**Background**

Gas panels in chip-making tools feed purge and process gas down from a tube into a base block. When the supply drops, gas from the process line can push back and foul it. We need a surface-mount gas check valve that passes gas downwards into the block and stops it returning.

We are a precision engineering firm with milling, turning, sheet work, grinding, welding and a clean room. Castings, mouldings, presswork, springs, seals, surface treatment and print come from regular suppliers.

**Goals**

- Open at 3 kPa or less with the inlet up, and at 4.5 kPa or less in any attitude.
- Flow coefficient Cv of at least 0.2.
- Hold 0.6 MPa gauge of back pressure. Helium leakage: at most 1e-7 Pa m³/s across the closed valve and 1e-11 outward.
- Works cost under 90 euros at 2,000 a year, made in lots to order.

**Constraints**

- Base: 1.125 inch surface mount, narrow two-bolt form. Flange 28.5 x 16 x 6.5 mm; two M4 x 10 cap screws 21.8 mm apart, tightened from above. Port 4.6 mm; gasket recess 7.8 x 1 mm; sealing bead on a 5.2 mm circle, 0.6 mm wide, 0.1 mm proud of the recess floor.
- Inlet: 1/4 inch male face seal, 9/16-18 UNF, bore 4.6 mm. Bead on a 7.85 mm circle, 0.4 mm proud; nose 12.2 mm for 4.8 mm; 15.7 mm free for the nut.
- At most 60 mm high and 20 mm across the row.
- The inlet nut is tightened to 30 N m against a spanner on the valve. If that spanner slips, the valve must not twist permanently.
- The base gasket must be helium-testable with the valve bolted down.
- Nitrogen, argon and dry chlorine; high vacuum during purging; −10 to 80 °C. No grease, plating or glue in the gas, and no unswept pockets.

---

### A tenth of a newton to open, 23 N to hold

The opening pressure sets the scale. On a 7 mm sealing circle (38.5 mm²), 3 kPa gives 0.115 N. Back pressure on the same circle gives 0.6 MPa x 38.5 mm² = 23 N, two hundred times more. The seat must seal under the small force and survive the large one.

Cv 0.2 needs about 3.4 mm² of effective area. The gas meets roughly four restrictions in series. At a discharge coefficient of 0.6, 12 mm² each gives 12 x 0.6 / √4 = 3.6 mm², so no passage may be under 12 mm².

### A poppet in line with both ports

The inlet sits directly above the outlet, so I put a spring-loaded poppet on that axis. Two other seals lose:

- **A piston with a sliding seal.** Even a 16 mm piston, about the largest a 20 mm body could hold, gets only 0.6 N from 3 kPa. A dry sliding O-ring can drag by a newton or more.
- **Metal on metal.** A tenth of a newton round a 22 mm circumference is about 0.005 N/mm, too little to close the finish marks.

So the poppet carries an O-ring that only touches and leaves, and nothing else seals on it. A rubber face bonded to the poppet would also work, but needs its own mould. The cost aim favours a stock 4 x 1.5 ring. It is FFKM, for chlorine.

### Soft seat, hard stop

The ring closes on a 60 degree cone that runs from 7.9 mm down to the 4.6 mm bore. I estimate that the cone centres a dry ring up to a friction of 1.1, still to be tested.

Under back pressure the poppet rises another 0.3 mm, then its 8.8 mm collar meets the flat roof round the cone. The ring is squeezed by 0.3 x sin 30° plus the 0.02 mm dent at rest: 0.17 mm, or 11% of the cord. Metal takes the rest: 23 N on a 11.8 mm² ring is 2 MPa.

The ring sits on a 4.25 mm stem, stretched 6%, in a groove 1.4 mm wide that grips the 1.5 mm cord. The 6 mm head reaches past the cord's middle, at 5.75 mm, and tapers parallel to the cone.

### Gas through the poppet

At 1.5 mm of stroke the skirt lands on the floor of the guide bore. The gap between ring and cone is then 0.8 mm wide, or 18 mm². Gas goes round the collar, through four 2.5 mm holes (19.6 mm²) and down a 5 mm hollow (19.6 mm²). The 4.6 mm ports, at 16.6 mm², are the tightest place.

The poppet runs in an 8 mm bore with 0.06 mm of play, on two lands spread over 10 mm. That keeps the O-ring within 0.08 mm of the axis. Holes alone would only vent the room between the lands. So four grooves, 2 mm wide and 0.5 mm deep, cross the upper land, set between the holes. They open 3.9 mm² beside the 19.6 mm² of the upper holes: 3.9 / 23.5, or about a sixth of the flow, enters the room there and leaves by four more 2.5 mm holes.

Weight counts, because it helps opening in one attitude and hinders it in another. With 0.8 mm walls the poppet is about 325 mm³ of steel: 2.6 g, or 0.026 N.

### A long, weak spring

The spring is 0.22 mm wire, 5.7 mm outside, with six active coils, at about 0.0207 N/mm. Compressed from 10.8 to 5.2 mm it gives 0.116 N. With the inlet up, (0.116 − 0.026) / 38.5 mm² = 2.3 kPa.

A stiff spring compressed by 1 mm could give the same force, but a 0.1 mm depth error would then shift the opening by 0.3 kPa. Here it shifts it by 0.05 kPa. The coil's 5.26 mm inside diameter clears the 5 mm hollow, so it does not narrow the passage.

### Room beside the screws

The screws stand 10.9 mm from the axis, and their 7 mm heads reach in to 7.4 mm. A 14 mm neck clears them by 0.4 mm. Higher up only the key must pass. A 3 mm key is 3.46 mm over its corners, so the body may reach a radius of 9.17 mm.

The barrel is 16.8 mm. Two corners of the 17 mm hexagon point at the keys. Left full, they would reach 9.8 mm and block them, so all six are turned down to 18 mm diameter.

### Closing the body for good

The poppet has to go in, so the body is split, just below the seat. A screwed joint with a gasket is the obvious choice. Round the 14 mm chamber, a 1 mm gasket land, a fine thread and a 1.5 mm outer wall come to about 20 mm, and the key allows 18.3. Dry stainless threads also gall, and the inlet nut could unscrew them.

I choose a butt weld through the 1.4 mm wall, centred by a 0.6 mm spigot that the weld melts. The gas sweeps the weld's root.

A laser pass at 18 J/mm puts in π x 16.8 x 18 = 950 J. That warms about 72 g of steel by some 26 °C on average. Close to the seam it is hotter: I estimate at most 105 °C at the seat, and less between copper chills, to be confirmed by trial welds.

### Testing the base gasket in place

A shallow channel leads from the gasket recess to a 1.2 mm riser, which meets a 1 mm hole in the neck just above the flange. The riser keeps 1 mm of steel between itself and the guide bore, so it never enters the gas passage.

### Making 2,000 a year

Both bodies and the poppet are 316L turned from bar, then milled or drilled as needed and electropolished. Castings would need tooling and risk porosity in a vacuum wall.

Each body has its joint face, locating diameter and guide bore or seat cut in one chucking, so that they share an axis. The seat's throat is under 6 mm from the open end, within reach of a short boring bar. The outlet bead is ball-milled, then lapped by 0.02 mm. A blind hole in the barrel lets the welding fixture set the hexagon square to the flange.

The O-ring is bought. The spring is coiled from 316 wire and passivated. The label is die-cut PET film.

### Order of assembly

1. Stretch the O-ring over the poppet's head on a thimble. That widens its bore by half or more, which the ring's maker must confirm the FFKM stands.
2. Drop the spring, then the poppet, into the lower body.
3. Clamp on the upper body, try the opening pressure, then weld under argon.
4. Test opening, seat leakage and outward leakage.
5. Wrap the label over the seam.

### Check against the brief

- **Opening:** met by calculation. 2.3 kPa inlet up, 3.0 level, 3.7 inlet down, against 3 inlet up and 4.5 in any attitude; both limits would still hold with a spring a fifth too strong. After a hard closure the ring may stick and the first opening take more; that is to be tested.
- **Cv 0.2:** to be tested. The smallest passage is 16.6 mm² against the 12 needed.
- **Back pressure 0.6 MPa:** strength met by calculation. The metal stop carries the poppet's load. Hoop stress in the 1.4 mm wall is 0.6 x 7 / 1.4 = 3 MPa.
- **Helium leakage, both limits:** to be tested. Helium also seeps through FFKM itself; that rate has to be worked out first, from the compound's data.
- **Size:** met. 54.5 mm high, 17 mm across the row, against 60 and 20.
- **Ports and flange:** met, to the given sizes.
- **30 N m:** not met until the flange is kept from slipping; the body's strength is to be tested. Shear is 62 MPa in the seam, 64 in the neck at the test hole and 86 in the thread relief, against about 98 at yield. The nut's pull runs from the thread up to the bead, so it presses on the nose and does not reach the relief below the thread. With a silver-plated nut, at a nut factor of about 0.15, it is 30 / (0.15 x 0.0143) = 14 kN, or 140 MPa on 100 mm². With half the torque in the nose too, the combined stress there is √(140² + 3 x 43²) = about 160 MPa, close to the 170 MPa minimum yield of 316L, so the test must also show that the nose keeps its length. If it doesn't, the upper body needs cold-drawn bar of a higher yield. Thread and bore leave little room to thicken the relief, and stress peaks locally at the test hole. The base screws would each take 30 / 0.0218 = 1.4 kN sideways. At a friction of 0.15 that needs 9 kN of preload, more than an M4 holds, so the flange will slip within its 4.5 mm holes. It needs a dowel or another stop, which the buyer must agree for the base. The slip is hard to see, so until then the fitting instructions must carry a rule: whenever the spanner has slipped, the base gasket must be renewed and helium-tested before chlorine is let in.
- **Screws from above:** met, awkwardly. The barrel overhangs the heads, so the screws go in tilted and are tightened before the inlet nut goes on. A straight key clears the hexagon by 0.17 mm, less than the flange's 0.25 mm of play round the screws, so a ball-ended key may be needed.
- **Base gasket test:** met, through the neck.
- **Gases and temperature:** 316L and FFKM suit both; seat tightness at −10 °C is to be tested.
- **High vacuum:** not shown. Pumped from the outlet alone, the valve shuts with 2.3 to 3.7 kPa left at its inlet, so the buyer must say whether that side is pumped too.
- **Clean gas path:** no grease, plating or glue. With its four holes alone, the room between the guide lands would be an unswept pocket that relies on purge cycles. The grooves in the upper land send about a sixth of the flow through it, by calculation, for one more milling cut. The corners behind the O-ring are still unswept: unless the buyer allows them, the poppet needs a seal moulded to fill its groove. The weld's root must be fully melted, to be confirmed by trial welds.
- **Cost:** not costed, so the 90 euros are unproven; machining, welding and test times and a price for the ring are still needed. The stock ring, standard drill sizes and bar stock serve it.

The valve cannot be opened, so a leaking one is replaced whole. That is the price of the weld.

design.py (build123d, millimetres) builds the pieces and their assembly, and ends with product, the parts list, where each made piece names the folder of its shop programs. Its other words: bodies: what moves as one, the first standing still; joins: how the copies of a body hold; joints: a tree, each at 0 in the pose drawn; holds_by: the pair that keeps a setting, or hand, or load; flexible: thin and springy; stops: copies that meet at the end of a range; springs: their two ends; order: each copy with the way it comes from, and how far; show: about six seconds of the product at work; stands: false if it is held, hung or bolted down; mounted: what a wall, door or bench holds; part_of: the larger machine; in_place: wound, tied or threaded where it sits; yearly: how many are made in a year; spec: the ratings, loads, sizes and flows of such a product.

FILE: design.py
from math import radians, tan

from build123d import *


HEIGHT = 54.5
BORE = 4.6
EDGE = 0.2

# Outlet: surface mount 1.125, W-seal; the narrow form, with one port and two bolts in line with it
FLANGE_L, FLANGE_W, FLANGE_T = 28.5, 16, 6.5
BOLT_PITCH, BOLT_HOLE = 21.8, 4.5
RECESS_D, RECESS_DEPTH = 7.8, 1
RING_W, RING_H = 0.6, 0.1  # round sealing bead; it sinks into the gasket until the recess's floor bears
LAPPING = 0.02  # taken off the bead's crest, to a mirror finish
NECK_D, NECK_FILLET = 14, 0.2

# Inlet: face seal 1/4 male, 9/16-18 UNF
PORT_D, PORT_PITCH, PORT_L = 14.29, 1.411, 15.7
NOSE_D, NOSE_L, NOSE_CHAMFER = 12.2, 4.8, 1.2
BEAD_D, BEAD_H, BEAD_W, DISH = 7.85, 0.4, 1.6, 0.4
PORT_RELIEF_L, PORT_FILLET = 2.2, 0.8

# Barrel, hexagon and label
BARREL_D, BARREL_Z = 16.8, 18
HEX_AF, HEX_D, HEX_Z, HEX_CHAMFER = 17, 18, 31.5, 0.4
LABEL_H, LABEL_T = 6, 0.1
LABEL_WRAP, LABEL_ANGLE = 358, 201

# Body joint: a butt seam under the label, welded through its 1.4 wall; the weld melts the spigot that centres it
JOINT_Z = 22
LOCATING_D, SPIGOT_PLAY, SPIGOT_H, SPIGOT_CHAMFER = 15.4, 0.03, 0.6, 0.15
CHAMBER_D, FLOOR_Z, ROOF_Z, CHAMBER_FILLET = 14, 20, 25, 1  # the whole flow sweeps the weld's root

# Leak-test hole in the neck, to the dry side of the base gasket
TEST_D, TEST_Z = 1, 8.2
RISER_D, RISER_R, RISER_L = 1.2, 5.6, 9
CHANNEL_W, CHANNEL_DEPTH = 1.5, 0.3

# Blind hole in the barrel, by which the welding fixture sets the hexagon square to the flange
INDEX_D, INDEX_Z, INDEX_ANGLE = 1, 26, 190
INDEX_DEPTH = 0.8

# Seat: a 60 degree cone, which centres the dry O-ring up to a friction of 1.1
SEAT_D, SEAT_ANGLE = 7.9, 60
ORING_BORE, ORING_CORD = 4, 1.5
STROKE = 1.5  # from rest, where the spring holds the O-ring shut on the seat
SQUEEZE = 0.3  # back pressure lifts the poppet so far, until its collar meets the roof: 11% squeeze

# Poppet, heights from its lower end
GUIDE_D, GUIDE_PLAY, GUIDE_L, GUIDE_CHAMFER = 8, 0.06, 10, 1.2
SKIRT_L, LAND_L = 3, 1.2  # it runs on a land at each end of its guided length
WAIST_D, WAIST_L = 6.6, 6
COLLAR_D, COLLAR_L = 8.8, 0.8
STEM_D, STEM_L = 4.25, 1.4  # the groove stretches the O-ring 6% and grips it between its walls
HEAD_D, HEAD_L, HEAD_LAND = 6, 0.8, 0.1  # reaches past the middle of the cord
HOLLOW_D, HOLLOW_L, HOLLOW_POINT = 5, 15.8, 0.9
CROSS_D, CROSS_N = 2.5, 4  # the upper row takes most of the flow, the lower what the grooves let in
GROOVE_W, GROOVE_DEPTH = 2, 0.5  # across the upper land: a sixth of the flow sweeps the room between the lands

# Spring: 0.021 N/mm x 5.6 mm, less the poppet's 0.026 N, cracks at 2.3 kPa on the 7.0 sealing circle, inlet up
WIRE, SPRING_D, COILS, SPRING_FREE, SPRING_L = 0.22, 5.7, 6, 10.8, 5.2
POCKET_D, POCKET_L = 6, 2.2

RING_D, RING_Z = BORE + RING_W, RECESS_DEPTH - RING_H
TAPER = tan(radians(SEAT_ANGLE / 2))
SPIGOT_D, SPIGOT_TOP = LOCATING_D - SPIGOT_PLAY, JOINT_Z + SPIGOT_H
THROAT_Z = ROOF_Z + (SEAT_D - BORE) / 2 / TAPER
HEX_TOP, NOSE_Z, FACE_Z = HEIGHT - PORT_L, HEIGHT - NOSE_L, HEIGHT - BEAD_H
PORT_CHAMFER = (PORT_D - NOSE_D) / 2
PORT_THREAD_Z = HEX_TOP + PORT_RELIEF_L
POPPET_D = GUIDE_D - GUIDE_PLAY
COLLAR_Z = GUIDE_L + WAIST_L
COLLAR_TOP = COLLAR_Z + COLLAR_L
HEAD_Z = COLLAR_TOP + STEM_L
POPPET_L = HEAD_Z + HEAD_L
TIP_D = HEAD_D - 2 * (HEAD_L - HEAD_LAND) * TAPER
LAND_Z = GUIDE_L - LAND_L
CROSS_ROWS = (SKIRT_L + LAND_Z) / 2, GUIDE_L + WAIST_L * 2 / 3
POPPET_Z = ROOF_Z - SQUEEZE - COLLAR_TOP
STOP_Z = POPPET_Z - STROKE
SPRING_Z = POPPET_Z + POCKET_L - SPRING_L
ORING_Z = POPPET_Z + COLLAR_TOP + STEM_L / 2
UP = (Align.CENTER, Align.CENTER, Align.MIN)


def corners(section, *places):
    """The corners of a turned half section at the given diameters and heights."""
    return [section.vertices().sort_by_distance((d / 2, z, 0))[0] for d, z in places]


def make_lower_body():
    with BuildPart() as body:
        Box(FLANGE_L, FLANGE_W, FLANGE_T, align=UP)
        fillet(body.edges().filter_by(Axis.Z), 2 * EDGE)
        chamfer(body.edges().filter_by(Plane.XY), EDGE)
        with BuildSketch(Plane.XZ) as neck:  # neck, foot of the barrel and spigot
            Polygon((0, FLANGE_T), (NECK_D / 2, FLANGE_T), (NECK_D / 2, BARREL_Z),
                    (BARREL_D / 2, BARREL_Z), (BARREL_D / 2, JOINT_Z),
                    (SPIGOT_D / 2, JOINT_Z), (SPIGOT_D / 2, SPIGOT_TOP), (0, SPIGOT_TOP), align=None)
            chamfer(corners(neck, (BARREL_D, BARREL_Z)), EDGE)
            chamfer(corners(neck, (SPIGOT_D, SPIGOT_TOP)), SPIGOT_CHAMFER)
        revolve()
        fillet(body.faces().filter_by(Plane.XY).sort_by(Axis.Z)[1].inner_wires()[0].edges(), NECK_FILLET)
        with BuildSketch(Plane.XZ) as inside:  # recess, bead, outlet, spring pocket, guide bore and chamber
            with BuildLine():
                outline = Polyline(
                    (BORE / 2, RECESS_DEPTH), (BORE / 2, SPRING_Z), (POCKET_D / 2, SPRING_Z), (POCKET_D / 2, STOP_Z),
                    (GUIDE_D / 2, STOP_Z), (GUIDE_D / 2, FLOOR_Z), (CHAMBER_D / 2, FLOOR_Z),
                    (CHAMBER_D / 2, SPIGOT_TOP), (0, SPIGOT_TOP), (0, 0), (RECESS_D / 2, 0),
                    (RECESS_D / 2, RECESS_DEPTH), (BORE / 2 + RING_W, RECESS_DEPTH))
                ThreePointArc(outline @ 1, (RING_D / 2, RING_Z - LAPPING), outline @ 0)
            make_face()
            Rectangle(RECESS_D / 2, RING_Z, align=Align.MIN)  # lapped crest
            chamfer(corners(inside, (POCKET_D, STOP_Z)), EDGE)
            chamfer(corners(inside, (GUIDE_D, FLOOR_Z)), GUIDE_CHAMFER)
            fillet(corners(inside, (CHAMBER_D, FLOOR_Z)), CHAMBER_FILLET)
        revolve(mode=Mode.SUBTRACT)
        with GridLocations(BOLT_PITCH, 0, 2, 1):
            Hole(BOLT_HOLE / 2)
        with BuildSketch():  # leak-test channel and riser
            SlotCenterPoint((0, -RECESS_D / 2), (0, -RISER_R), CHANNEL_W)
        extrude(amount=CHANNEL_DEPTH, mode=Mode.SUBTRACT)
        with Locations((0, -RISER_R)):
            Cylinder(RISER_D / 2, RISER_L, align=UP, mode=Mode.SUBTRACT)
        with Locations(Pos(0, -RISER_R, TEST_Z) * Rot(X=90)):
            Cylinder(TEST_D / 2, NECK_D / 2, align=UP, mode=Mode.SUBTRACT)
    return body.part


def make_upper_body():
    with BuildPart() as body:
        with BuildSketch(Plane.XZ) as outside:  # barrel, hexagon's round, relief, thread, nose and bead
            with BuildLine():
                outline = Polyline(
                    ((BEAD_D - BEAD_W) / 2, FACE_Z), (BORE / 2, FACE_Z - DISH), (BORE / 2, JOINT_Z),
                    (BARREL_D / 2, JOINT_Z), (BARREL_D / 2, HEX_Z), (HEX_D / 2, HEX_Z + HEX_CHAMFER),
                    (HEX_D / 2, HEX_TOP - HEX_CHAMFER), (BARREL_D / 2, HEX_TOP),
                    (NOSE_D / 2, HEX_TOP), (NOSE_D / 2, PORT_THREAD_Z),
                    (PORT_D / 2, PORT_THREAD_Z + PORT_CHAMFER), (PORT_D / 2, NOSE_Z - PORT_CHAMFER),
                    (NOSE_D / 2, NOSE_Z), (NOSE_D / 2, FACE_Z), ((BEAD_D + BEAD_W) / 2, FACE_Z))
                ThreePointArc(outline @ 1, (BEAD_D / 2, HEIGHT), outline @ 0)
            make_face()
            chamfer(corners(outside, (NOSE_D, FACE_Z)), NOSE_CHAMFER)
            fillet(corners(outside, (NOSE_D, HEX_TOP)), PORT_FILLET)
        revolve()
        with BuildSketch(Plane.XY.offset(HEX_Z)):  # spanner flats
            Circle(HEX_D)
            RegularPolygon(HEX_AF / 2, 6, major_radius=False, mode=Mode.SUBTRACT)
        extrude(amount=HEX_TOP - HEX_Z, mode=Mode.SUBTRACT)
        with BuildSketch(Plane.XZ) as inside:  # locating bore, chamber and seat
            Polygon((0, JOINT_Z), (LOCATING_D / 2 + SPIGOT_CHAMFER, JOINT_Z),
                    (LOCATING_D / 2, JOINT_Z + SPIGOT_CHAMFER), (LOCATING_D / 2, SPIGOT_TOP),
                    (CHAMBER_D / 2, SPIGOT_TOP), (CHAMBER_D / 2, ROOF_Z),
                    (SEAT_D / 2, ROOF_Z), (BORE / 2, THROAT_Z), (0, THROAT_Z), align=None)
            fillet(corners(inside, (CHAMBER_D, ROOF_Z)), CHAMBER_FILLET)
        revolve(mode=Mode.SUBTRACT)
        with Locations(Rot(Z=INDEX_ANGLE) * Pos(BARREL_D / 2, 0, INDEX_Z) * Rot(Y=90)):
            Hole(INDEX_D / 2, INDEX_DEPTH)
    return body.part


def make_poppet():
    with BuildPart() as poppet:
        with BuildSketch(Plane.XZ) as section:  # skirt, land, waist, collar, O-ring groove, head and hollow
            Polygon((POCKET_D / 2, 0), (POPPET_D / 2, 0), (POPPET_D / 2, SKIRT_L),
                    (WAIST_D / 2, SKIRT_L), (WAIST_D / 2, LAND_Z),
                    (POPPET_D / 2, LAND_Z), (POPPET_D / 2, GUIDE_L),
                    (WAIST_D / 2, GUIDE_L), (WAIST_D / 2, COLLAR_Z),
                    (COLLAR_D / 2, COLLAR_Z), (COLLAR_D / 2, COLLAR_TOP),
                    (STEM_D / 2, COLLAR_TOP), (STEM_D / 2, HEAD_Z),
                    (HEAD_D / 2, HEAD_Z), (HEAD_D / 2, HEAD_Z + HEAD_LAND), (TIP_D / 2, POPPET_L), (0, POPPET_L),
                    (0, HOLLOW_L + HOLLOW_POINT), (HOLLOW_D / 2, HOLLOW_L),
                    (HOLLOW_D / 2, POCKET_L), (POCKET_D / 2, POCKET_L), align=None)
            chamfer(corners(section, *[(POPPET_D, z) for z in (0, SKIRT_L, LAND_Z, GUIDE_L)]), EDGE)
            chamfer(corners(section, (COLLAR_D, COLLAR_Z), (POCKET_D, 0)), EDGE)
        revolve()
        with PolarLocations(0, CROSS_N), Locations(*[Pos(Z=row) * Rot(Y=90) for row in CROSS_ROWS]):
            Cylinder(CROSS_D / 2, WAIST_D, align=UP, mode=Mode.SUBTRACT)
        with PolarLocations(POPPET_D / 2, CROSS_N, 180 / CROSS_N), Locations((0, 0, GUIDE_L - LAND_L / 2)):
            Box(2 * GROOVE_DEPTH, GROOVE_W, 2 * LAND_L, mode=Mode.SUBTRACT)  # grooves, between the holes
    return poppet.part


def make_seat_o_ring():
    with BuildPart() as ring:  # as stretched on the poppet's stem
        Torus((STEM_D + ORING_CORD) / 2, ORING_CORD / 2)
    return ring.part


def make_spring():
    with BuildPart() as spring:
        Cylinder(SPRING_D / 2, SPRING_L, align=UP)
        Hole(SPRING_D / 2 - WIRE)
    return spring.part


def make_label():
    with BuildPart() as label:
        with BuildSketch(Plane.XZ), Locations((BARREL_D / 2, 0)):
            Rectangle(LABEL_T, LABEL_H, align=Align.MIN)
        revolve(revolution_arc=LABEL_WRAP)
    return label.part


if __name__ == "__main__":
    assembly = Compound(children=[
        Location() * make_lower_body(),  # Lower body-1
        Location() * make_upper_body(),  # Upper body-1
        Location((0, 0, SPRING_Z)) * make_spring(),  # Spring-1
        Location((0, 0, POPPET_Z)) * make_poppet(),  # Poppet-1
        Location((0, 0, ORING_Z)) * make_seat_o_ring(),  # Seat O-ring-1
        Location((0, 0, BARREL_Z + EDGE), (0, 0, LABEL_ANGLE)) * make_label(),  # Label-1
    ])

WETTED = ["Lower body-1", "Upper body-1", "Poppet-1", "Seat O-ring-1", "Spring-1"]
product = {
    "name": "Surface-mount gas check valve",
    "yearly": 2000,
    "pieces": {
        "Lower body": {"folder": "lower_body", "material": "stainless steel 316L", "finish": "stainless steel"},
        "Upper body": {"folder": "upper_body", "material": "stainless steel 316L", "finish": "stainless steel",
                       "threads": [{"male": True, "d": PORT_D, "pitch": PORT_PITCH,
                                    "from": [0, 0, NOSE_Z], "to": [0, 0, PORT_THREAD_Z]}]},
        "Poppet": {"folder": "poppet", "material": "stainless steel 316L", "finish": "stainless steel"},
        "Spring": {"folder": "spring", "material": "stainless steel 316", "finish": "stainless steel"},
        "Label": {"folder": "label", "material": "PET", "finish": "#e4e4e4 plastic", "flexible": True},
        "Seat O-ring": {"bought": f"ORING {ORING_BORE}x{ORING_CORD}", "material": "rubber FFKM",
                        "finish": "black rubber"},
    },
    "bodies": {"body": ["Lower body-1", "Upper body-1"], "poppet": ["Poppet-1", "Seat O-ring-1"]},
    # laser welded flush, without filler, under argon and between copper chills: at 18 J/mm the seat stays under 110 C
    "joins": [["Upper body-1", "Lower body-1", "weld"],
              ["Label-1", "Upper body-1", "glue"], ["Label-1", "Lower body-1", "glue"]],  # the film's own adhesive
    "joints": [{"name": "lift", "type": "slide", "on": "body", "moves": "poppet", "at": [0, 0, POPPET_Z],
                "axis": [0, 0, -1], "range": [-SQUEEZE, STROKE], "holds_by": "load"}],
    "stops": [{"joint": "lift", "at": -SQUEEZE, "between": ["Poppet-1", "Upper body-1"]},
              {"joint": "lift", "at": STROKE, "between": ["Poppet-1", "Lower body-1"]}],
    "springs": [{"copy": "Spring-1", "from": ["body", [0, 0, SPRING_Z]],
                 "to": ["poppet", [0, 0, SPRING_Z + SPRING_L]]}],
    "order": [
        {"put": ["Lower body-1"]},
        {"put": ["Spring-1"], "from": [0, 0, 1], "travel": 20},
        {"group": "poppet", "steps": [{"put": ["Poppet-1"]},
                                      {"put": ["Seat O-ring-1"], "from": [0, 0, 1], "travel": 5}]},
        {"put": ["@poppet"], "from": [0, 0, 1], "travel": 20},
        {"put": ["Upper body-1"], "from": [0, 0, 1], "travel": 10},
        {"put": ["Label-1"], "in_place": "wound"},
    ],
    "show": [{"move": {"lift": STROKE}, "seconds": 1.5}, {"move": {"lift": 0}, "seconds": 1.5},
             {"move": {"lift": -SQUEEZE}, "seconds": 1.5}, {"move": {"lift": 0}, "seconds": 1.5}],
    "stands": False,
    "mounted": ["Lower body-1"],
    "part_of": "modular gas panel",
    "spec": {
        "size": [FLANGE_L, HEX_AF, HEIGHT], "grams": 75, "bar": 7, "mbar": 1.3e-8, "range_c": [-10, 80],
        "cracking_kpa": {"inlet up": 2.3, "axis level": 3.0, "inlet down": 3.7},
        "mates": [["Upper body-1", "face seal 1/4 male", [0, 0, HEIGHT], [0, 0, 1]],
                  # port, recess and bolt pitch are this standard's, on its narrow two-bolt base, not the square one
                  ["Lower body-1", "surface mount 1.125 part", [0, 0, 0], [0, 0, -1]],
                  ["Lower body-1", f"holes {BOLT_PITCH}"]],
        "vacuum": ["Lower body-1", "Upper body-1"], "wetted": WETTED, "meets": ["N2", "Ar", "Cl2"],
        "flows": [{"of": "nitrogen", "bar": 7, "in": [0, 0, HEIGHT - 2], "out": [0, 0, 2],
                   "open": {"lift": STROKE}, "shut": {"lift": 0}, "bore": 3.9}],
        "loads": [{"in": "Lower body-1", "bar": 7}, {"in": "Upper body-1", "bar": 7}],
    },
}
